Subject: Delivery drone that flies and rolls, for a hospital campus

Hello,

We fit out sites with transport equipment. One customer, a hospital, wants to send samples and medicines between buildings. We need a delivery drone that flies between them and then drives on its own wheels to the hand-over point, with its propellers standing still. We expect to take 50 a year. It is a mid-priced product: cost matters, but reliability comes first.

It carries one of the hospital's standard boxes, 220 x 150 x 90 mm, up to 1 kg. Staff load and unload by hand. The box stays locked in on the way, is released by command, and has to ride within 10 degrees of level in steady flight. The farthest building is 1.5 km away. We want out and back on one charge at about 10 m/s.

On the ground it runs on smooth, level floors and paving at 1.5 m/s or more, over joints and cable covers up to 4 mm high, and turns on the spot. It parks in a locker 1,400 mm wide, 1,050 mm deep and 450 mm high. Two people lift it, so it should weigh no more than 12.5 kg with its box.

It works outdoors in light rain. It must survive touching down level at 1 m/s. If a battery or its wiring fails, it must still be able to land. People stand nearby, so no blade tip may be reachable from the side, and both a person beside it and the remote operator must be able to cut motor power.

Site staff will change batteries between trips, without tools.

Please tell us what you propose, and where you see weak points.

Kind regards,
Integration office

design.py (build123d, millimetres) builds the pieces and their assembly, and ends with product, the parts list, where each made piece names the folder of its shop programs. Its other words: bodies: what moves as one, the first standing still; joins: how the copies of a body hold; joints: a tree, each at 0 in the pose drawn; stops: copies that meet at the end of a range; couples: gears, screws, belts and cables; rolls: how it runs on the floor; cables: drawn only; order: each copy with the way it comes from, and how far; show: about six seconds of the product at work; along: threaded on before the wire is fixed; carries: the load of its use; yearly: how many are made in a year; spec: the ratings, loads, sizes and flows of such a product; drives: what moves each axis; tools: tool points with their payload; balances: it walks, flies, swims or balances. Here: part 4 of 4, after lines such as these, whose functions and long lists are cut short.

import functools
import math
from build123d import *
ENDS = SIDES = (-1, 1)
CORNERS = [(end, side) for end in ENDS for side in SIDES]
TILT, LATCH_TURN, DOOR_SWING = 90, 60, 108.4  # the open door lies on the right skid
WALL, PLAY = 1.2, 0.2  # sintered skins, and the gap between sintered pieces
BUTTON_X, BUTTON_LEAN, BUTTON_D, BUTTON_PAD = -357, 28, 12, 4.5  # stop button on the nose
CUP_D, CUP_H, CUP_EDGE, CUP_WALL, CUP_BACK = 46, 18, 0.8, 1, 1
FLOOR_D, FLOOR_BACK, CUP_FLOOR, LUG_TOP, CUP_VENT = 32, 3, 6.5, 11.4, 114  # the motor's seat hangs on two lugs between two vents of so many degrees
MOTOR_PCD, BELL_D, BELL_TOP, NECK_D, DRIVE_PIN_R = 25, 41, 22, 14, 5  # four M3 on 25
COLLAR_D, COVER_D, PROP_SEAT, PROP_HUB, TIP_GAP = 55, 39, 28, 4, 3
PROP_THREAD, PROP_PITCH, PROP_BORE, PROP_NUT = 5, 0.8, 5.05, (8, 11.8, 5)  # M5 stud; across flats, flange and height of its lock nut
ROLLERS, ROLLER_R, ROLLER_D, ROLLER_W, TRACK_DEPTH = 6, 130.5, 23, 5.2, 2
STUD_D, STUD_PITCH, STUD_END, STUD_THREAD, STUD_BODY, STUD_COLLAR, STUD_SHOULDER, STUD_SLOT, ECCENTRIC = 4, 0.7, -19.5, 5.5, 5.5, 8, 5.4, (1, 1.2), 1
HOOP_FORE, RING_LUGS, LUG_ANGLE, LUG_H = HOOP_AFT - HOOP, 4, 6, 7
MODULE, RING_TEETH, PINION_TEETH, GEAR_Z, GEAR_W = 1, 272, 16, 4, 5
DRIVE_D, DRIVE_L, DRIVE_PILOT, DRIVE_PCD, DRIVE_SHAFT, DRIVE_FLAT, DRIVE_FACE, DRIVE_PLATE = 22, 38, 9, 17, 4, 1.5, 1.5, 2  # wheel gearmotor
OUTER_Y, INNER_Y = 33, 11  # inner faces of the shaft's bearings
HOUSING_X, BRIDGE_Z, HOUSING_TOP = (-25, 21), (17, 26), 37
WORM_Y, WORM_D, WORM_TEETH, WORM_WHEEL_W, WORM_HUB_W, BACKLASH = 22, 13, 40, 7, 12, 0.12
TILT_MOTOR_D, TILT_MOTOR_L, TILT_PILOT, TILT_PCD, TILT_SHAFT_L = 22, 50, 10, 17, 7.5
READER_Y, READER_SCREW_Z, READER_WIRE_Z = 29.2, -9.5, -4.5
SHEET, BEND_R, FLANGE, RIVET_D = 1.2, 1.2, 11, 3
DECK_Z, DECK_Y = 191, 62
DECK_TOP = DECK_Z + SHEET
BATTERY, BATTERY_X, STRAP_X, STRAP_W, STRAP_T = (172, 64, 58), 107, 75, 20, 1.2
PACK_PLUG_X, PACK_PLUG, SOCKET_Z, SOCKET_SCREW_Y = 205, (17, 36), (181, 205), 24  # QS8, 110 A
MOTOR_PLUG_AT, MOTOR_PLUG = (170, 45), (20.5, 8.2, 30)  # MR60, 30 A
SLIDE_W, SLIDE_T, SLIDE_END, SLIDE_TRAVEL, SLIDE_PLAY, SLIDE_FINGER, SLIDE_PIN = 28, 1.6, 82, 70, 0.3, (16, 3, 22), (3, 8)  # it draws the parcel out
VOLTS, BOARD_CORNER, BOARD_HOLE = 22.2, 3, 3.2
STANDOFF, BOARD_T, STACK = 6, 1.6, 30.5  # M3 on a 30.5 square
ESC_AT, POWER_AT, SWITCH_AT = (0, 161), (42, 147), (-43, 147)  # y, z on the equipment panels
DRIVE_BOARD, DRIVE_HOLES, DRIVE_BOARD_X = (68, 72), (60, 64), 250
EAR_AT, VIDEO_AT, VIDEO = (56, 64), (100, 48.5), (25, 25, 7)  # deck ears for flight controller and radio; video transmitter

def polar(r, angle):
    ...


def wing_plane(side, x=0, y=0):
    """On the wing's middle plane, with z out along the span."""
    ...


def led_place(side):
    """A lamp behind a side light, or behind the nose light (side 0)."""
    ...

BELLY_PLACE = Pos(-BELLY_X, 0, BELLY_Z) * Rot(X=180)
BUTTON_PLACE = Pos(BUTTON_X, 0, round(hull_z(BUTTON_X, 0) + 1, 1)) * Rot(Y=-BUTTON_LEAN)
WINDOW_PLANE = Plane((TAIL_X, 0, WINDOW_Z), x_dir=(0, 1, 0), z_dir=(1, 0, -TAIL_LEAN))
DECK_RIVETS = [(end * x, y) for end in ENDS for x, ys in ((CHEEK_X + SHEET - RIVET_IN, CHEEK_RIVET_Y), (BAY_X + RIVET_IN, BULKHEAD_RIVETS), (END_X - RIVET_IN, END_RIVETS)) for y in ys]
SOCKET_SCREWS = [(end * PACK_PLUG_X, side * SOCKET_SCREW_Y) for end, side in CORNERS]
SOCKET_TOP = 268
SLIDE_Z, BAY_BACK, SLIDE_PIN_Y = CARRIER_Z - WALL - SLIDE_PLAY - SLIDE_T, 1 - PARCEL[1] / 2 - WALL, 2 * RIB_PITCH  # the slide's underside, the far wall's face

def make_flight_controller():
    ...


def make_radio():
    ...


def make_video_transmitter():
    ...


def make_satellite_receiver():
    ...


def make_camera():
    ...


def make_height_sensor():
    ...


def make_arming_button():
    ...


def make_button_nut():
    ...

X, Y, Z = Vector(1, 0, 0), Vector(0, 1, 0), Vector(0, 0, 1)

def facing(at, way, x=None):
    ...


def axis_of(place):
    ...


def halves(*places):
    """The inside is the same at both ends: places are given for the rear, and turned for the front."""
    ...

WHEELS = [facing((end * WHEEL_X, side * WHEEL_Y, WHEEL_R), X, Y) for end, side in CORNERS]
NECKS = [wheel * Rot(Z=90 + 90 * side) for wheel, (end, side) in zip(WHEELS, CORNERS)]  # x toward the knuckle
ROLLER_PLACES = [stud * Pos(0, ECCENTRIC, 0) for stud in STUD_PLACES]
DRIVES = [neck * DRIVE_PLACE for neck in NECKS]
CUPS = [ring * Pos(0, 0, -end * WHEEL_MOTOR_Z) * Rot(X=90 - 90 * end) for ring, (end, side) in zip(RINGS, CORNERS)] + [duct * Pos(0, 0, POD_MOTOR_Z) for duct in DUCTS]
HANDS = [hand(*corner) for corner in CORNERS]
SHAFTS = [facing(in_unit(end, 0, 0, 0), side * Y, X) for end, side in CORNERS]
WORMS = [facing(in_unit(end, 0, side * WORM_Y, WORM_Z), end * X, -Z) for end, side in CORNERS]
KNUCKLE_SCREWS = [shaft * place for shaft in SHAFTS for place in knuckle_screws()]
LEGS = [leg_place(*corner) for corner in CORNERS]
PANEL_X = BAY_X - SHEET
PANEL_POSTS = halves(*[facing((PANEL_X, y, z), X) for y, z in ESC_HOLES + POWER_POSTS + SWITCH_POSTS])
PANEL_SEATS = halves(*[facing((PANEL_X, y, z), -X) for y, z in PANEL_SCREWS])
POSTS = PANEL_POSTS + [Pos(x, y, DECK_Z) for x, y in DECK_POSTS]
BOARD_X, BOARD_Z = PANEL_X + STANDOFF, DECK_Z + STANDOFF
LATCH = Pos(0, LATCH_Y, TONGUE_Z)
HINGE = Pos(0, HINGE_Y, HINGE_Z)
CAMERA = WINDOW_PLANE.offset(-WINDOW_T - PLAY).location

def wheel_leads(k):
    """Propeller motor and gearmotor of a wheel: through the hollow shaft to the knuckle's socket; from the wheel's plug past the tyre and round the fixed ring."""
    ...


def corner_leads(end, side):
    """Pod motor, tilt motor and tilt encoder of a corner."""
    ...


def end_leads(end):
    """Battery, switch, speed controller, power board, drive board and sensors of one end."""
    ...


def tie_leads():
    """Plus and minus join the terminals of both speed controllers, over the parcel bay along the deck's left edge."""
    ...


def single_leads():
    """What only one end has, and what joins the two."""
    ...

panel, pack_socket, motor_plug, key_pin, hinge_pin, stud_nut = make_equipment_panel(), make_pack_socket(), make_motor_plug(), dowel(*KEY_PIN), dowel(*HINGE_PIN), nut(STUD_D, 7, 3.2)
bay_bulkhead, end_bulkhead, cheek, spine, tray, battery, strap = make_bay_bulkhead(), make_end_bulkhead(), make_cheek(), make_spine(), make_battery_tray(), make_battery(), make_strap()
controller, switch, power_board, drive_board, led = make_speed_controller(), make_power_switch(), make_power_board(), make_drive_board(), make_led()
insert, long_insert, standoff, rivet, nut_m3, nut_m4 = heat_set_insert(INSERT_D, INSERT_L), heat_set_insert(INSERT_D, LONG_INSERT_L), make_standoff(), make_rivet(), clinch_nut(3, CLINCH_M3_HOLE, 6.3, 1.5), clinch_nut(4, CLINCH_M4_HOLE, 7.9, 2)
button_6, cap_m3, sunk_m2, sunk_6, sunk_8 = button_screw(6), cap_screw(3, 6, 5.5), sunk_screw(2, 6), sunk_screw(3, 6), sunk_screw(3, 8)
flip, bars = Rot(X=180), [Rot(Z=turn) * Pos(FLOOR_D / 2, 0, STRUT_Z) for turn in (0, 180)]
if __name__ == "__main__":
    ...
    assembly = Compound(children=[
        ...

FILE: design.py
        *[place * pack_socket for place in halves(Pos(PACK_PLUG_X, 0, DECK_TOP))],  # Pack socket
        *[Pos(*at, DECK_TOP + 2) * button_6 for at in SOCKET_SCREWS],  # Socket screw
        *[Pos(*at, DECK_Z) * flip * nut_m3 for at in SOCKET_SCREWS],  # Socket nut
        *[Pos(end * MOTOR_PLUG_AT[0], side * MOTOR_PLUG_AT[1], DECK_TOP) * motor_plug for end, side in CORNERS],  # Motor plug
        *[place * panel for place in halves(facing((PANEL_X, 0, 0), X, Y))],  # Equipment panel
        *[place * button_6 for place in PANEL_SEATS],  # Panel screw
        *[place * Pos(0, 0, -2 * SHEET) * flip * nut_m3 for place in PANEL_SEATS],  # Panel nut
        *[place * tray for place in halves(Pos(BATTERY_X, 0, DECK_TOP))],  # Battery tray
        *[place * battery for place in halves(Pos(BATTERY_X, 0, DECK_TOP + WALL))],  # Battery
        *[place * strap for place in halves(Pos(STRAP_X, 0, DECK_Z))],  # Strap
        *[place * standoff for place in POSTS],  # Standoff
        *[place * Pos(0, 0, STANDOFF + BOARD_T) * button_6 for place in POSTS],  # Board screw
        *[place * controller for place in halves(facing((BOARD_X, *ESC_AT), X, Y))],  # Speed controller
        *[place * switch for place in halves(facing((BOARD_X, *SWITCH_AT), X, Y))],  # Power switch
        *[place * power_board for place in halves(facing((BOARD_X, *POWER_AT), X, Y))],  # Power board
        *[place * drive_board for place in halves(Pos(DRIVE_BOARD_X, 0, BOARD_Z))],  # Drive board
        Pos(*EAR_AT, DECK_TOP) * make_flight_controller(),  # Flight controller-1
        Pos(-EAR_AT[0], EAR_AT[1], DECK_TOP) * make_radio(),  # Radio-1
        Pos(*VIDEO_AT, DECK_TOP) * make_video_transmitter(),  # Video transmitter-1
        Pos(0, 0, SOCKET_TOP) * make_satellite_receiver(),  # Satellite receiver-1
        CAMERA * make_camera(),  # Camera-1
        BELLY_PLACE * make_height_sensor(),  # Height sensor-1
        BUTTON_PLACE * make_arming_button(),  # Arming button-1
        BUTTON_PLACE * Pos(0, 0, -BUTTON_PAD) * flip * make_button_nut(),  # Button nut-1
        *[led_place(side) * led for side in (-1, 0, 1)],  # Lamp
    ])


# ======== The product

def one(name, k=0):
    return f"{name}-{k + 1}"


def some(name, count, k=0):
    """The k-th set of so many copies."""
    return [one(name, count * k + i) for i in range(count)]


def plain(vector):
    return [round(v, 4) + 0.0 for v in vector]


def put(copies, way=None, travel=20, **more):
    step = {"put": [copies] if isinstance(copies, str) else copies, **more}
    return step if way is None else {**step, "from": plain(way), "travel": travel}


def route(copies, *moves):
    return put(copies, path=[plain(move) for move in moves])


def group(name, steps, *moves):
    return [{"group": name, "steps": steps}, route(f"@{name}", *moves)]


def rings(name, k):
    return [one(f"{name} bearing inner", k), one(f"{name} bearing outer", k)]


def propeller_copy(k):
    return one(f"{'Pod' if k > 3 else 'Wheel'} propeller {HANDS[k % 4].upper()}", k % 4 // 2)


def ring_copy(k):
    return one("Rear inner ring" if k > 1 else "Front inner ring", k % 2)


def knuckle_copy(k):
    return one("Rear knuckle" if k > 1 else "Front knuckle", k % 2)


def neck_copy(k):
    return one("Rear neck" if k > 1 else "Front neck", k % 2)


def frame_copy(k):
    return one("Right wheel frame" if k % 2 else "Left wheel frame", k // 2)


def arc_copy(k):
    return one("Red arc" if k > 1 else "Dark arc", k % 2)


def pod_copy(k):
    return one("Pod half A" if k in (0, 3) else "Pod half B", k % 2)


def duct_copy(k):
    return one("Pod duct", k - 4) if k > 3 else ring_copy(k)


def bar_copies(k):
    return some("Pod bar", 2, k - 4) if k > 3 else some("Wheel bar", 2, k)


def mount_steps(k):
    """The cup is held in the duct, and the bars are pushed in from outside."""
    out, (first, second) = Plane(CUPS[k]).x_dir, bar_copies(k)
    return [put(duct_copy(k)), put(first, out, 110), put(one("Motor cup", k), -out, 15), put(second, -out, 110)]


def rotor_steps(k):
    way = axis_of(CUPS[k])
    return [put([one("Rotor stator", k), one("Rotor bell", k)], way, 40), put(some("Motor screw", 4, k), -way), put(one("Motor cover", k), -way),
            put(one("Motor collar", k), way), put(propeller_copy(k), way), put(one("Propeller nut", k), way), put(one("Propeller cap", k), way)]


def wheel_steps(k):
    steps = [*mount_steps(k), put(some("Ring insert", RING_LUGS, k), -X, 30), put(one("Rim seal", k), X)]
    steps += group(f"rim {k + 1}", [put(one("Rim", k)), put(one("Rim wiper", k), -X)], 50 * X)
    for i in range(ROLLERS * k, ROLLERS * (k + 1)):
        out = Plane(ROLLER_PLACES[i]).x_dir * (TRACK_DEPTH + PLAY)
        steps += group(f"roller {i + 1}", [put(one("Roller", i)), put(rings("Roller", i), X, 8), put(one("Roller stud", i), -X, 8)], -out, -9 * X, out, -20 * X)
    hoop = [put(neck_copy(k)), put(one("Key pin", k), X), put(one("Wheel plug", k), Plane(NECKS[k]).x_dir), put(one("Plug screw", 2 * k + 1), X), put(one("Wheel hoop", k), -X), put(some("Neck screw", 4, k), -X),
            put([one("Wheel motor", k), one("Wheel motor shaft", k)], -X, 30), put(some("Wheel motor screw", 2, k), X), put(one("Pinion", k), X)]
    steps += group(f"hoop {k + 1}", hoop, -45 * X) + [put(some("Ring screw", RING_LUGS, k), -X, 30), put(some("Roller nut", ROLLERS, k), -X)]
    return steps + [put(frame_copy(k), -X, 45), put(some("Frame screw", 3, k), -X), *rotor_steps(k), put(arc_copy(k), X), put(one("Tyre", k), in_place="wound")]  # the endless tyre is stretched over the rim


def tilt_steps(e):
    out, pair = ENDS[e] * X, (2 * e, 2 * e + 1)
    steps = [put(one("Tilt housing", e))]
    for k, side in zip(pair, SIDES):
        steps += [put(rings("Worm", 2 * k + 1), -out, 50), put(one("Worm", k), -out, 50), put(rings("Worm", 2 * k), -out), put(one("Worm spacer", k), -out),
                  put(rings("Shaft", k), side * Y, 35), put(rings("Main", k), side * Y), put(one("Bore circlip", k), side * Y), route(one("Encoder ring", k), -side * 2 * Y, -30 * Z),
                  put(one("Worm wheel", k), -Z, 45), put(one("Stop pin", k), side * Y, 35), put(knuckle_copy(k), side * Y, 40), route(one("Shaft circlip", k), -side * 5 * Y, -30 * Z),
                  put(one("Wheel socket", k), side * Y, 30), put(one("Plug screw", 2 * k), -X)]  # its tail is threaded through the shaft on the bench
    plate = [put(one("Motor plate", e)), *[put([one("Tilt motor", k), one("Tilt motor shaft", k)], -out) for k in pair], put(some("Tilt motor screw", 4, e), out),
             put(some("Encoder reader", 2, e), out), put(some("Reader screw", 2, e), -out)]
    return steps + group(f"plate {e + 1}", plate, -30 * out) + [put(some("Housing screw", 3, e), -out, 60)]


def frame_steps():
    deck_posts = range(len(PANEL_POSTS), len(POSTS))
    latch = [put("Latch bolt-1"), put(rings("Shaft", 4), Z), put(one("Shaft circlip", 4), Z), put("Latch block-1", Z), put(["Servo-1", "Servo output-1"], Z), put(some("Servo screw", 2), Z, 30)]
    steps = [put("Deck-1"), put([one("Standoff", i) for i in deck_posts] + some("Socket nut", 4) + ["Door sensor-1"], -Z), put(some("Latch nut", 2), Z), *group("latch unit", latch, -50 * Z), put(some("Latch screw", 2), -Z)]
    for e, end in enumerate(ENDS):
        out = end * X
        steps += group(f"bay {e + 1}", [put(one("Bay bulkhead", e)), put(some("Panel nut", 4, e), out)], -120 * Z) + group(f"end {e + 1}", [put(one("End bulkhead", e)), put(some("Mount nut", 4, e), -out)], -80 * Z)
        steps += group(f"cheek {e + 1}", [put(one("Cheek", e)), put(some("Spar nut", 2, e), out)], 20 * out, 100 * Z) + [put(one("Cross frame", e), -Z, 100), put(one("Spine", e), out, 190)]
    carrier = [put("Parcel carrier-1"), put("Parcel slide-1", -Y, 170), put("Slide pin-1", Z), put("Pull loop-1", in_place="threaded")]
    steps += [put(some("Rivet", len(DECK_RIVETS)), Z, 110), *group("carrier", carrier, -60 * Z), put("Spar socket-1", Z, 60), put("Satellite receiver-1", Z)]
    steps += [put([*some("Battery tray", 2), *some("Drive board", 2), *some("Pack socket", 2), *some("Motor plug", 4), "Flight controller-1", "Radio-1", "Video transmitter-1"], Z, 30)]
    return steps + [put([one("Board screw", i) for i in deck_posts] + some("Socket screw", 4), Z)]


def panel_steps(e):
    out, posts = ENDS[e] * X, len(PANEL_POSTS) // 2
    panel = [put(one("Equipment panel", e)), put(some("Standoff", posts, e), -out), put([one(name, e) for name in ("Speed controller", "Power switch", "Power board")], out), put(some("Board screw", posts, e), out)]
    return group(f"panel {e + 1}", panel, -45 * out, 200 * Y) + [put(some("Panel screw", 4, e), -out)]


def hull_steps():
    return [put(HULLS[0]), put("Height sensor-1", Z, 210), route("Lamp-1", 40 * Y, 60 * Z), route("Lamp-3", -40 * Y, 60 * Z), put("Left light-1", -Y), put("Right light-1", Y)]


def skid_steps(s):
    """Both legs go up through the skin and over the cross frames; their screws are reached from the parcel bay, before the panels are in."""
    steps = [put(one("Skid rail", s))]
    for k, end in zip((s, s + 2), ENDS):
        steps += [put(one("Skid leg", k), end * X, 40), put(some("Leg insert", 2, k), end * X)]
    return group(f"skid {s + 1}", steps, -100 * axis_of(LEGS[s])) + [route(some("Leg screw", 2, k), -end * 110 * X, 220 * Y) for k, end in zip((s, s + 2), ENDS)]


def cap_steps(e):
    steps, up = [put(CAPS[e]), put(one("Cover insert", 2 * e), Z), put(one("Cover insert", 2 * e + 1), -Z)], axis_of(BUTTON_PLACE)
    if e:
        return steps + [put("Camera-1", -WINDOW_PLANE.z_dir, 70), put("Window-1", WINDOW_PLANE.z_dir)]
    return steps + [put("Lamp-2", X, 80), put("Nose light-1", -X, 80), put("Arming button-1", up), route("Button nut-1", -20 * up, 50 * X)]


def wing_steps(s):
    side = SIDES[s]
    steps = [put(one("Spar", s)), put(WINGS[s], -wing_plane(side).z_dir, 220)]
    for k in (s, s + 2):
        steps += [put(pod_copy(k), CORNERS[k][0] * X, 130), *group(f"duct {k + 1}", mount_steps(4 + k), 40 * Z), *rotor_steps(4 + k)]
        steps += group(f"port {k + 1}", [put(one("Pod cover", k)), put(one("Pod plug", k), Z)], -30 * Z) + [put(some("Pod screw", 2, k), -Z)]
    return steps + [put(TIPS[s], side * Y, 80)]

def order():
    steps = frame_steps() + [put(HULLS[1], X, 310)] + group("front hull", hull_steps(), -330 * X) + skid_steps(0) + skid_steps(1)
    for e, end in enumerate(ENDS):
        steps += group(f"tilt {e + 1}", tilt_steps(e), end * 90 * X) + [put(some("Mount screw", 4, e), end * X, 60)]
        steps += group(f"cap {e + 1}", cap_steps(e), end * 40 * X) + [put(one("Cover screw", 2 * e), Z), put(one("Cover screw", 2 * e + 1), -Z)] + panel_steps(e)
    for s, side in enumerate(SIDES):
        steps += group(f"wing {s + 1}", wing_steps(s), wing_plane(side).z_dir * 90)
        steps += [route(some("Spar bolt", 2, 1 - s), -side * 40 * X, 80 * Z)]
    for k, (end, side) in enumerate(CORNERS):
        steps += group(f"wheel {k + 1}", wheel_steps(k), side * 30 * Y) + [put(one("Knuckle screw", i), axis_of(KNUCKLE_SCREWS[i])) for i in (2 * k, 2 * k + 1)]
    door = [put("Parcel door-1"), put("Door magnet-1", Z)]
    steps += [put("Door striker-1", -Z), {"group": "door", "steps": door}, put("@door", Y, 40), *[put(one("Hinge pin", e), end * X) for e, end in enumerate(ENDS)], put(some("Striker screw", 2), Y)]
    return steps + [put(some("Battery", 2), Z, 110), put(some("Strap", 2), in_place="wound"), put(list(HATCHES), Z, 25)]


HULLS, HATCHES, CAPS, WINGS, TIPS = ("Front hull-1", "Rear hull-1"), ("Front hatch-1", "Rear hatch-1"), ("Nose-1", "Tail-1"), ("Left wing-1", "Right wing-1"), ("Left tip-1", "Right tip-1")
ROTOR_NAMES = [f"wheel rotor {k + 1}" for k in range(4)] + [f"pod rotor {k + 1}" for k in range(4)]


def bodies():
    listed = {"airframe": ["Deck-1"], "latch": ["Latch bolt-1", "Servo output-1", one("Shaft bearing inner", 4), one("Shaft circlip", 4)], "door": ["Parcel door-1", "Door magnet-1", "Door striker-1", *some("Striker screw", 2)],
              "slide": ["Parcel slide-1", "Pull loop-1"]}
    for k in range(4):
        counts = {1: ("Wheel hoop", "Key pin", "Wheel plug", "Wheel socket", "Rim seal", "Worm wheel", "Encoder ring", "Main bearing inner", "Shaft bearing inner", "Shaft circlip", "Wheel motor", "Motor cup", "Rotor stator", "Motor cover"),
                  2: ("Wheel bar", "Knuckle screw", "Plug screw", "Wheel motor screw"), 3: ("Frame screw",), 4: ("Motor screw", "Neck screw", "Ring insert", "Ring screw"), ROLLERS: ("Roller bearing inner", "Roller stud", "Roller nut")}
        listed[f"wheel {k + 1}"] = [ring_copy(k), frame_copy(k), arc_copy(k), knuckle_copy(k), neck_copy(k), *[copy for count, names in counts.items() for name in names for copy in some(name, count, k)]]
        listed[f"rim {k + 1}"] = [one("Rim", k), one("Tyre", k), one("Rim wiper", k)]
        listed[f"pinion {k + 1}"] = [one("Pinion", k), one("Wheel motor shaft", k)]
        listed[f"worm {k + 1}"] = [one("Worm", k), one("Tilt motor shaft", k), *some("Worm bearing inner", 2, k)]
    listed.update({f"roller {i + 1}": [one("Roller", i), one("Roller bearing outer", i)] for i in range(4 * ROLLERS)})
    listed.update({name: [one("Rotor bell", k), one("Motor collar", k), propeller_copy(k), one("Propeller nut", k), one("Propeller cap", k)] for k, name in enumerate(ROTOR_NAMES)})
    return listed


def joins():
    # Flight controller, radio, satellite receiver and pod plugs sit on foam tape, the video transmitter on heat-conducting tape, motor covers and propeller caps on peel-off adhesive, glued bearings and pinions in retaining compound
    glued = [HULLS, ("Window-1", CAPS[1]), ("Camera-1", CAPS[1]), ("Nose light-1", CAPS[0]), ("Lamp-2", CAPS[0]), ("Door magnet-1", "Parcel door-1"), ("Satellite receiver-1", "Spar socket-1"), (one("Shaft bearing outer", 4), "Latch block-1"),
             *[(copy, "Deck-1") for copy in ("Radio-1", "Video transmitter-1", "Flight controller-1", "Door sensor-1", *some("Motor plug", 4))],
             ("Slide pin-1", "Parcel carrier-1"), *[(copy, HULLS[0]) for copy in ("Left light-1", "Right light-1", "Lamp-1", "Lamp-3", "Height sensor-1")]]
    pressed = [(one("Shaft bearing inner", 4), "Latch bolt-1"), *[(copy, "Deck-1") for copy in some("Latch nut", 2) + some("Socket nut", 4)]]
    for e in range(2):
        glued += [(HULLS[e], one(name, e)) for name in ("Bay bulkhead", "Cross frame", "End bulkhead", "Cheek")] + [(one("Spine", e), one(name, e)) for name in ("Bay bulkhead", "Cross frame", "End bulkhead")] + [(one("Cross frame", e), "Deck-1")]
        glued += [("Spar socket-1", one("Cheek", e)), ("Parcel carrier-1", one("Bay bulkhead", e)), (one("Hinge pin", e), HULLS[e]), (one("Battery tray", e), "Deck-1"), (WINGS[e], one("Spar", e)), (TIPS[e], one("Spar", e)), (one("Pod half A", e), one("Pod half B", e))]
        pressed += [(copy, CAPS[e]) for copy in some("Cover insert", 2, e)] + [(copy, one("Bay bulkhead", e)) for copy in some("Panel nut", 4, e)]
        pressed += [(copy, one("End bulkhead", e)) for copy in some("Mount nut", 4, e)] + [(copy, one("Cheek", e)) for copy in some("Spar nut", 2, e)]
    pressed += [(one("Standoff", i), one("Equipment panel", 2 * i // len(PANEL_POSTS)) if i < len(PANEL_POSTS) else "Deck-1") for i in range(len(POSTS))]
    for k in range(4):
        glued += [(pod_copy(k), other) for other in (one("Pod duct", k), one("Spar", k % 2), WINGS[k % 2], TIPS[k % 2])]
        glued += [(one("Skid leg", k), one("Skid rail", k % 2)), (arc_copy(k), ring_copy(k)), (one("Tyre", k), one("Rim", k)), (one("Rim wiper", k), one("Rim", k)), (one("Rim seal", k), ring_copy(k))]
        glued += [(one("Wheel hoop", k), neck_copy(k)), (one("Wheel plug", k), neck_copy(k)), (one("Pod plug", k), one("Pod cover", k))]
        glued += list(zip(some("Roller bearing inner", ROLLERS, k), some("Roller stud", ROLLERS, k)))
        pressed += [(copy, ring_copy(k)) for copy in some("Ring insert", RING_LUGS, k)] + [(one("Key pin", k), neck_copy(k))]
        glued += [(one("Pinion", k), one("Wheel motor shaft", k))]  # the flat carries the torque
        pressed += [(one("Stop pin", k), one("Tilt housing", k // 2))] + [(copy, one("Skid leg", k)) for copy in some("Leg insert", 2, k)]
        pressed += [(one(f"{name} bearing inner", k), knuckle_copy(k)) for name in ("Main", "Shaft")] + [(copy, one("Worm", k)) for copy in some("Worm bearing inner", 2, k)]
        pressed += [(copy, one("Tilt housing", k // 2)) for copy in (one("Main bearing outer", k), one("Shaft bearing outer", k), *some("Worm bearing outer", 2, k))]
    for k in range(8):
        glued += [(one("Motor cover", k), one("Motor cup", k)), (one("Motor collar", k), one("Rotor bell", k)), (one("Propeller cap", k), propeller_copy(k))]
        glued += [(bar, other) for bar in bar_copies(k) for other in (one("Motor cup", k), duct_copy(k))]
    snapped = [(one("Roller bearing outer", i), one("Roller", i)) for i in range(4 * ROLLERS)] + list(zip(HATCHES, HULLS))
    tied = [(one("Strap", e), one("Battery", e)) for e in range(2)]  # a hook-and-loop strap round pack, tray and deck, with its buckle on top
    return [[*pair, kind] for kind, pairs in (("glue", glued), ("press", pressed), ("snap", snapped), ("tie", tied), ("sew", [("Pull loop-1", "Parcel slide-1")])) for pair in pairs]


def hinge(name, on, moves, place, way, **more):
    return {"name": name, "type": "hinge", "on": on, "moves": moves, "at": plain(place.position), "axis": plain(way), **more}


def joints():
    listed = [hinge("latch", "airframe", "latch", LATCH, Z, range=[0, LATCH_TURN]), hinge("door", "airframe", "door", HINGE, -X, range=[0, DOOR_SWING], after={"latch": LATCH_TURN}, holds_by=["Latch bolt-1", "Door striker-1"]),
              {"name": "slide", "type": "slide", "on": "airframe", "moves": "slide", "at": [0, 0, SLIDE_Z + SLIDE_T / 2], "axis": plain(Y), "range": [0, SLIDE_TRAVEL], "after": {"latch": LATCH_TURN, "door": DOOR_SWING}, "holds_by": "hand"}]
    for k, (end, side) in enumerate(CORNERS):
        n, wheel = k + 1, f"wheel {k + 1}"
        listed += [hinge(f"tilt {n}", "airframe", wheel, SHAFTS[k] * Pos(0, 0, OUTER_Y), Y, range=[0, TILT]), hinge(f"worm {n}", "airframe", f"worm {n}", WORMS[k], -X),
                   hinge(f"roll {n}", wheel, f"rim {n}", WHEELS[k], X), hinge(f"pinion {n}", wheel, f"pinion {n}", DRIVES[k], X)]
    listed += [hinge(f"roller {i + 1}", f"wheel {i // ROLLERS + 1}", f"roller {i + 1}", place, X) for i, place in enumerate(ROLLER_PLACES)]
    return listed + [hinge(name, "airframe" if k > 3 else f"wheel {k + 1}", name, CUPS[k] * Pos(0, 0, CUP_H), Z if k > 3 else -X) for k, name in enumerate(ROTOR_NAMES)]


def made(folder, material, finish, **more):
    return {"folder": folder, "material": material, "finish": finish, **more}


def bought(name, grams, finish="black plastic", material="ABS", **more):
    return {"bought": name, "grams": grams, "finish": finish, "material": material, **more}


def tapped(d, pitch, places, z, depth, male=False):
    return [{"male": male, "d": d, "pitch": pitch, "from": [*plain(at), z], "to": [*plain(at), z + depth]} for at in places]


WHITE, GREY, DARK, ALUMINIUM, SHEET_ALLOY = "#f4f4f1 paint", "#666764 paint", "#3d3e3b paint", "aluminium 6061-T6", "aluminium 5052-H32"
SINTERED = {WHITE: ["Front hull", "Rear hull", "Front hatch", "Rear hatch", "Nose", "Tail", "Skid leg", "Left wing", "Right wing", "Left tip", "Right tip", "Pod half A", "Pod half B", "Pod cover", "Left wheel frame", "Right wheel frame", "Rim", "Parcel door"],
            DARK: ["Pod duct", "Motor cover", "Motor collar", "Propeller cap", "Front inner ring", "Rear inner ring", "Dark arc"],
            "#e0312b paint": ["Red arc"], "light grey plastic": ["Spar socket", "Latch block", "Battery tray", "Parcel carrier", "Parcel slide", "Door striker"]}
STANDARD = {"ISO10642 M3x6": ["Knuckle screw"], "ISO10642 M3x8": ["Housing screw"], "ISO10642 M2x5": ["Wheel motor screw"], "ISO10642 M2x6": ["Tilt motor screw"], "ISO4762 M2x8": ["Reader screw"],
            "ISO4762 M3x6": ["Ring screw", "Neck screw"], "ISO7380 M3x6": ["Mount screw", "Cover screw", "Board screw", "Panel screw", "Socket screw"], "ISO7380 M3x8": ["Motor screw", "Latch screw"], "ISO4762 M4x30": ["Spar bolt"],
            "ISO4762 M4x16": ["Leg screw"], "INSERT M4x6": ["Leg insert"], "ISO4026 M3x5": ["Plug screw"], "ISO2338 3x8": ["Slide pin"],
            "TAPPING 2.9x13": ["Striker screw"], "TAPPING 2.2x6.5": ["Servo screw", "Frame screw", "Pod screw"], "INSERT M3x4": ["Cover insert"], "INSERT M3x5.7": ["Ring insert"], "STANDOFF M3x6": ["Standoff"], "ISO4032 M4": ["Roller nut"],
            "CLINCH M3": ["Mount nut", "Latch nut", "Panel nut", "Socket nut"], "CLINCH M4": ["Spar nut"], "RIVET 3x2.4": ["Rivet"], "LED 3": ["Lamp"], "ISO2338 4x8": ["Key pin"], "ISO2338 3x18": ["Hinge pin"], "MAGNET 4x2": ["Door magnet"],
            **{f"BEARING {number}": [f"{name} bearing inner", f"{name} bearing outer"] for name, number in (("Main", 6901), ("Shaft", 6800), ("Worm", 688), ("Roller", 684))}}
ROTOR_MOTOR = "brushless outrunner motor 3508, 750 rpm/V, 22.2 V, 450 W continuous and 750 W peak, with M5 propeller stud and side lead exit"
WHEEL_MOTOR = "flat brushless motor 22 x 20, 24 V 25 W, 20 mN m, with Hall sensors, on a 5:1 planetary gearhead 22 x 18"
WHEEL_PLUG = "hybrid connector insert 18 mm with key pocket, 3 x 40 A and 8 x 2 A"
TILT_MOTOR, SERVO_NAME, ENCODER = "DC motor 22 mm, 24 V 10 W, with 30:1 gearhead, 200 rpm, tanged shaft", "micro servo 5 V, metal gears, 0.5 N m, with blade coupling", "absolute magnetic ring encoder, 12 mm bore, 5 V"


def pieces():
    folder = lambda name: name.lower().replace(" ", "_")
    listed = {name: made(folder(name), "PA12", finish) for finish, names in SINTERED.items() for name in names}
    listed.update({name: made(folder(name), "resin", "#5ff2f2 plastic") for name in ("Left light", "Right light", "Nose light")})
    listed.update({name: made(folder(name), SHEET_ALLOY, "aluminium") for name in ("Deck", "Bay bulkhead", "Cross frame", "End bulkhead", "Cheek", "Motor plate", "Equipment panel")})
    listed.update({name: made(folder(name), ALUMINIUM, "aluminium") for name in ("Spar", "Spine", "Tilt housing", "Worm spacer", "Latch bolt", "Wheel hoop")})
    listed.update({name: made(folder(name), ALUMINIUM, DARK) for name in ("Motor cup", "Pod bar", "Wheel bar")})
    listed.update({name: made(folder(name), "PA6-GF30", "#3d3e3b plastic") for name in ("Wheel propeller A", "Wheel propeller B", "Pod propeller A", "Pod propeller B")})
    listed.update({name: made(folder(name), "FR4", "green plastic") for name in ("Power board", "Drive board")})
    listed.update({name: {"bought": size} for size, names in STANDARD.items() for name in names})
    return {**listed,
            "Window": made("window", "acrylic", "black plastic"), "Skid rail": made("skid_rail", ALUMINIUM, WHITE),
            "Front knuckle": made("knuckle", "aluminium 7075-T6", GREY), "Rear knuckle": made("knuckle", "aluminium 7075-T6", WHITE),
            "Front neck": made("wheel_neck", "aluminium 7075-T6", GREY), "Rear neck": made("wheel_neck", "aluminium 7075-T6", WHITE), "Roller": made("roller", "acetal (POM)", "white plastic"),
            "Roller stud": made("roller_stud", "aluminium 7075-T6", "aluminium", threads=tapped(STUD_D, STUD_PITCH, [(0, 0)], STUD_END, STUD_THREAD, True)),
            "Rim wiper": made("rim_wiper", "felt", "white felt"), "Rim seal": made("rim_seal", "felt", "white felt"), "Pinion": made("pinion", "steel C45", "steel"), "Worm": made("worm", "alloy steel 42CrMo4", "steel"), "Worm wheel": made("worm_wheel", "phosphor bronze", "bronze"),
            "Tyre": bought("polyurethane round belt 6 mm, endless, 85 Shore A", 31, "#f4f4f1 plastic", "TPU"),
            "Rotor stator": bought(ROTOR_MOTOR, 60, "copper", "steel", threads=tapped(3, 0.5, [polar(MOTOR_PCD / 2, 45 + 90 * k) for k in range(4)], 0, 4.5)),
            "Rotor bell": bought(ROTOR_MOTOR, 45, "blackened steel", "steel", threads=tapped(PROP_THREAD, PROP_PITCH, [(0, 0)], PROP_SEAT - CUP_FLOOR + PROP_HUB - 1.5, PROP_NUT[2] + 2, True)),
            "Propeller nut": bought("low flanged lock nut M5 with nylon insert, aluminium", 0.7, "aluminium", "aluminium 7075-T6", threads=tapped(PROP_THREAD, PROP_PITCH, [(0, 0)], 0, PROP_NUT[2])),
            "Wheel plug": bought(f"{WHEEL_PLUG}, pins", 5), "Wheel socket": bought(f"{WHEEL_PLUG}, sockets, with 400 mm tail", 5),
            "Motor plug": bought("three-pole motor plug MR60 in its panel socket, 30 A, 60 A peak", 7, "yellow plastic"), "Pack socket": bought("flanged battery socket QS8, 110 A, 180 A peak", 22),
            "Pod plug": bought("three-way socket for loose 3 mm bullet pins, 35 A", 3, "yellow plastic"),
            "Door sensor": bought("sealed reed switch 14 x 3, 5 V, pull-in 30 to 35 ampere-turns", 0.5), "Pull loop": bought("sewn webbing pull loop 10 x 100", 1, "red fabric", "fabric"),
            "Wheel motor": bought(WHEEL_MOTOR, 68, "steel", "steel", threads=tapped(2, 0.4, [(0, side * DRIVE_PCD / 2) for side in SIDES], 0, -4)), "Wheel motor shaft": bought(WHEEL_MOTOR, 1, "steel", "steel"),
            "Tilt motor": bought(TILT_MOTOR, 72, "steel", "steel", threads=tapped(2, 0.4, [(0, side * TILT_PCD / 2) for side in SIDES], 0, -4)), "Tilt motor shaft": bought(TILT_MOTOR, 1, "steel", "steel"),
            "Encoder ring": bought(ENCODER, 3), "Encoder reader": bought(ENCODER, 2, threads=[{"male": False, "d": 2, "pitch": 0.4, "from": [HOUSING_X[0], 0, READER_SCREW_Z], "to": [HOUSING_X[0] + 6, 0, READER_SCREW_Z]}]),
            "Servo": bought(SERVO_NAME, 19), "Servo output": bought(SERVO_NAME, 1, "steel", "steel"),
            "Stop pin": bought("hardened dowel pin 3 m6 x 30, steel, ISO 8734", 1.7, "ground steel", "hardened steel, 60 HRC"),
            "Shaft circlip": bought("shaft circlip DIN 471 10 x 1, groove 9.6 x 1.1", 0.4, "blackened steel", "spring steel", flexible=True),
            "Bore circlip": bought("bore circlip DIN 472 24 x 1.2, groove 25.2 x 1.3", 1.4, "blackened steel", "spring steel", flexible=True),
            "Battery": bought("lithium polymer pack 6S 22.2 V 11 Ah, with protection board, thermistor and fixed QS8 plug", 1300, "#27426b plastic"),
            "Strap": bought("hook-and-loop battery strap 20 x 300", 6, "black fabric", "fabric"),
            "Speed controller": bought("4-in-1 brushless speed controller 6S, 4 x 45 A, CAN, with a settable phase current limit on each channel, heat sink, fan and MR60 leads", 55),
            "Power switch": bought("solid-state anti-spark switch 30 V 150 A with 150 A fuse, reverse-current trip, isolated enable loop and 5 V 3 A standby output", 45),
            "Flight controller": bought("flight controller 5 V with inertial unit, barometer and CAN, on a damping pad", 15), "Radio": bought("radio modem and receiver 5 V with stop relay", 16),
            "Satellite receiver": bought("satellite receiver 5 V with patch aerial and compass", 9), "Camera": bought("video camera module 5 V 0.6 W with 10 mm lens barrel", 5),
            "Video transmitter": bought("video transmitter 5.8 GHz, 5 V 2.5 W, with camera supply and aerial", 10),
            "Height sensor": bought("ultrasonic height sensor 5 V, 16 mm", 6),
            "Arming button": bought("latching mushroom stop button M12, twist to arm", 9, "red plastic", threads=tapped(BUTTON_D, 0.75, [(0, 0)], -10, 10, True)),
            "Button nut": bought("panel nut M12 x 0.75", 1, "steel", "steel", threads=tapped(BUTTON_D, 0.75, [(0, 0)], 0, 2.5))}


ROLL_RATIO, THRUST = RING_TEETH / PINION_TEETH, 22  # newtons from one rotor at full power: 13,900 rpm and 0.38 N m in a pod, 11,800 rpm and 0.41 N m in a wheel; hover takes 13.9 N and 0.25 N m
SPIN = {name: 1440 if HANDS[k % 4] == "a" else -1440 for k, name in enumerate(ROTOR_NAMES)}
product = {
    "name": "Wheeled delivery drone",
    "yearly": 50,
    "pieces": pieces(),
    "bodies": bodies(),
    "joins": joins(),
    "joints": joints(),
    "stops": [{"joint": "door", "at": DOOR_SWING, "between": ["Parcel door-1", "Skid rail-2"]}, *[{"joint": "slide", "at": at, "between": ["Parcel slide-1", "Slide pin-1"]} for at in (0, SLIDE_TRAVEL)]],
    "couples": [*[{"follows": f"worm {k + 1}", "drive": f"tilt {k + 1}", "ratio": WORM_TEETH, "between": [one("Worm", k), one("Worm wheel", k)]} for k in range(4)],
                *[{"follows": f"pinion {k + 1}", "drive": f"roll {k + 1}", "ratio": ROLL_RATIO, "between": [one("Pinion", k), one("Rim", k)]} for k in range(4)],
                *[{"follows": f"roller {i + 1}", "drive": f"roll {i // ROLLERS + 1}", "friction": True, "between": [one("Roller", i), one("Rim", i // ROLLERS)]} for i in range(4 * ROLLERS)]],
    "rolls": {"along": [0, 1, 0], "wheels": [[f"roll {k + 1}", one("Tyre", k)] for k in range(4)]},
    "drives": [*[{"joint": f"tilt {k + 1}", "by": [one("Tilt motor", k), one("Tilt motor shaft", k)], "rated": 4.2, "peak": 8, "speed": 30, "brake": True} for k in range(4)],  # no brake is fitted: the worm locks itself
               *[{"joint": f"roll {k + 1}", "by": [one("Wheel motor", k), one("Wheel motor shaft", k)], "rated": 1.1, "peak": 2.5, "speed": 780} for k in range(4)],
               *[{"joint": name, "by": [one("Rotor stator", k), one("Rotor bell", k)], "rated": 0.3, "peak": 0.45, "speed": 84000} for k, name in enumerate(ROTOR_NAMES)],
               {"joint": "latch", "by": ["Servo-1", "Servo output-1"], "rated": 0.25, "peak": 0.5, "speed": 300}],
    "tools": [{"on": "Parcel carrier-1", "at": [0, 0, 130], "payload_kg": 1}],
    "balances": True,  # it flies
    # 22.2 V, 60 A in hover and 125 A for seconds at each end: pack, its QS8 socket, fused switch and 4-in-1 controller, on 8 AWG (red and black, 6.5).
    # A tie of 10 AWG (red and black, 5.5) joins both controllers behind the switches, so the packs drain together. If one pack, plug, fuse or switch opens, or a switch trips on a pack that draws current,
    # the other feeds all eight rotors with 120 A, half of it through the tie, and the craft lands at once. The packs go in charged alike, within 0.3 V.
    # Each controller drives two pod motors and two wheel propeller motors, 20 A a phase in hover and 33 A at most, on three 16 AWG cores in PTFE (black, 4.5; single cores in a wheel, 2). A pod motor unplugs under its cover, and its three pins pass the bar one by one.
    # Each channel's limit is set to that most: the wheels' larger propellers would overload their motors and plugs at full voltage.
    # 22.2 V, 5 A: from the controller's terminals to the power board's capacitors, and through its fuse to the drive board (red, 3). This drives two wheel gearmotors with Hall sensors and two tilt gearmotors (grey, 3; eight cores and two).
    # 5 V, 3 A and 3.3 V from each drive board: tilt encoders, height sensor, controller bus (blue), lamps (white).
    # 5 V, 3 A standby from both switches, on whenever a pack is in (yellow): radio, flight controller, satellite receiver, latch servo and door sensor (blue). So the door works with all motors dead.
    # The same rail feeds the video transmitter (yellow), which feeds the camera and takes its video line (blue), not over CAN.
    # The flight controller commands both drive boards over CAN (green). It locks the latch when the sensor sees the door shut, and won't arm before.
    # Stop circuit (yellow): the button on the nose and the radio's relay lie in series with the enable loops of both switches, and so cut all motor power. The relay closes last, from a distance.
    "cables": [*[cable for k in range(4) for cable in wheel_leads(k) + corner_leads(*CORNERS[k])], *[cable for end in ENDS for cable in end_leads(end)], *tie_leads(), *single_leads()],
    "order": order(),
    "show": [{"light": True, "seconds": 0.3},
             {"move": {"roll": 400}, "seconds": 1.2},
             {"move": {f"tilt {k + 1}": TILT for k in range(4)}, "seconds": 1.5},
             {"move": SPIN, "seconds": 1.6, "steady": True},
             {"move": {"latch": LATCH_TURN}, "seconds": 0.5},
             {"move": {"door": DOOR_SWING}, "seconds": 0.7},
             {"move": {"slide": SLIDE_TRAVEL}, "seconds": 0.5}],
    "carries": [{"on": ["Parcel carrier-1"], "newtons": 10}],
    "spec": {"grams": 9000, "volts": VOLTS, "watts": 5500,
             "loads": [{"on": one("Rotor bell", k), "newtons": THRUST, "way": plain(Z if k > 3 else -X)} for k in range(8)]},
}
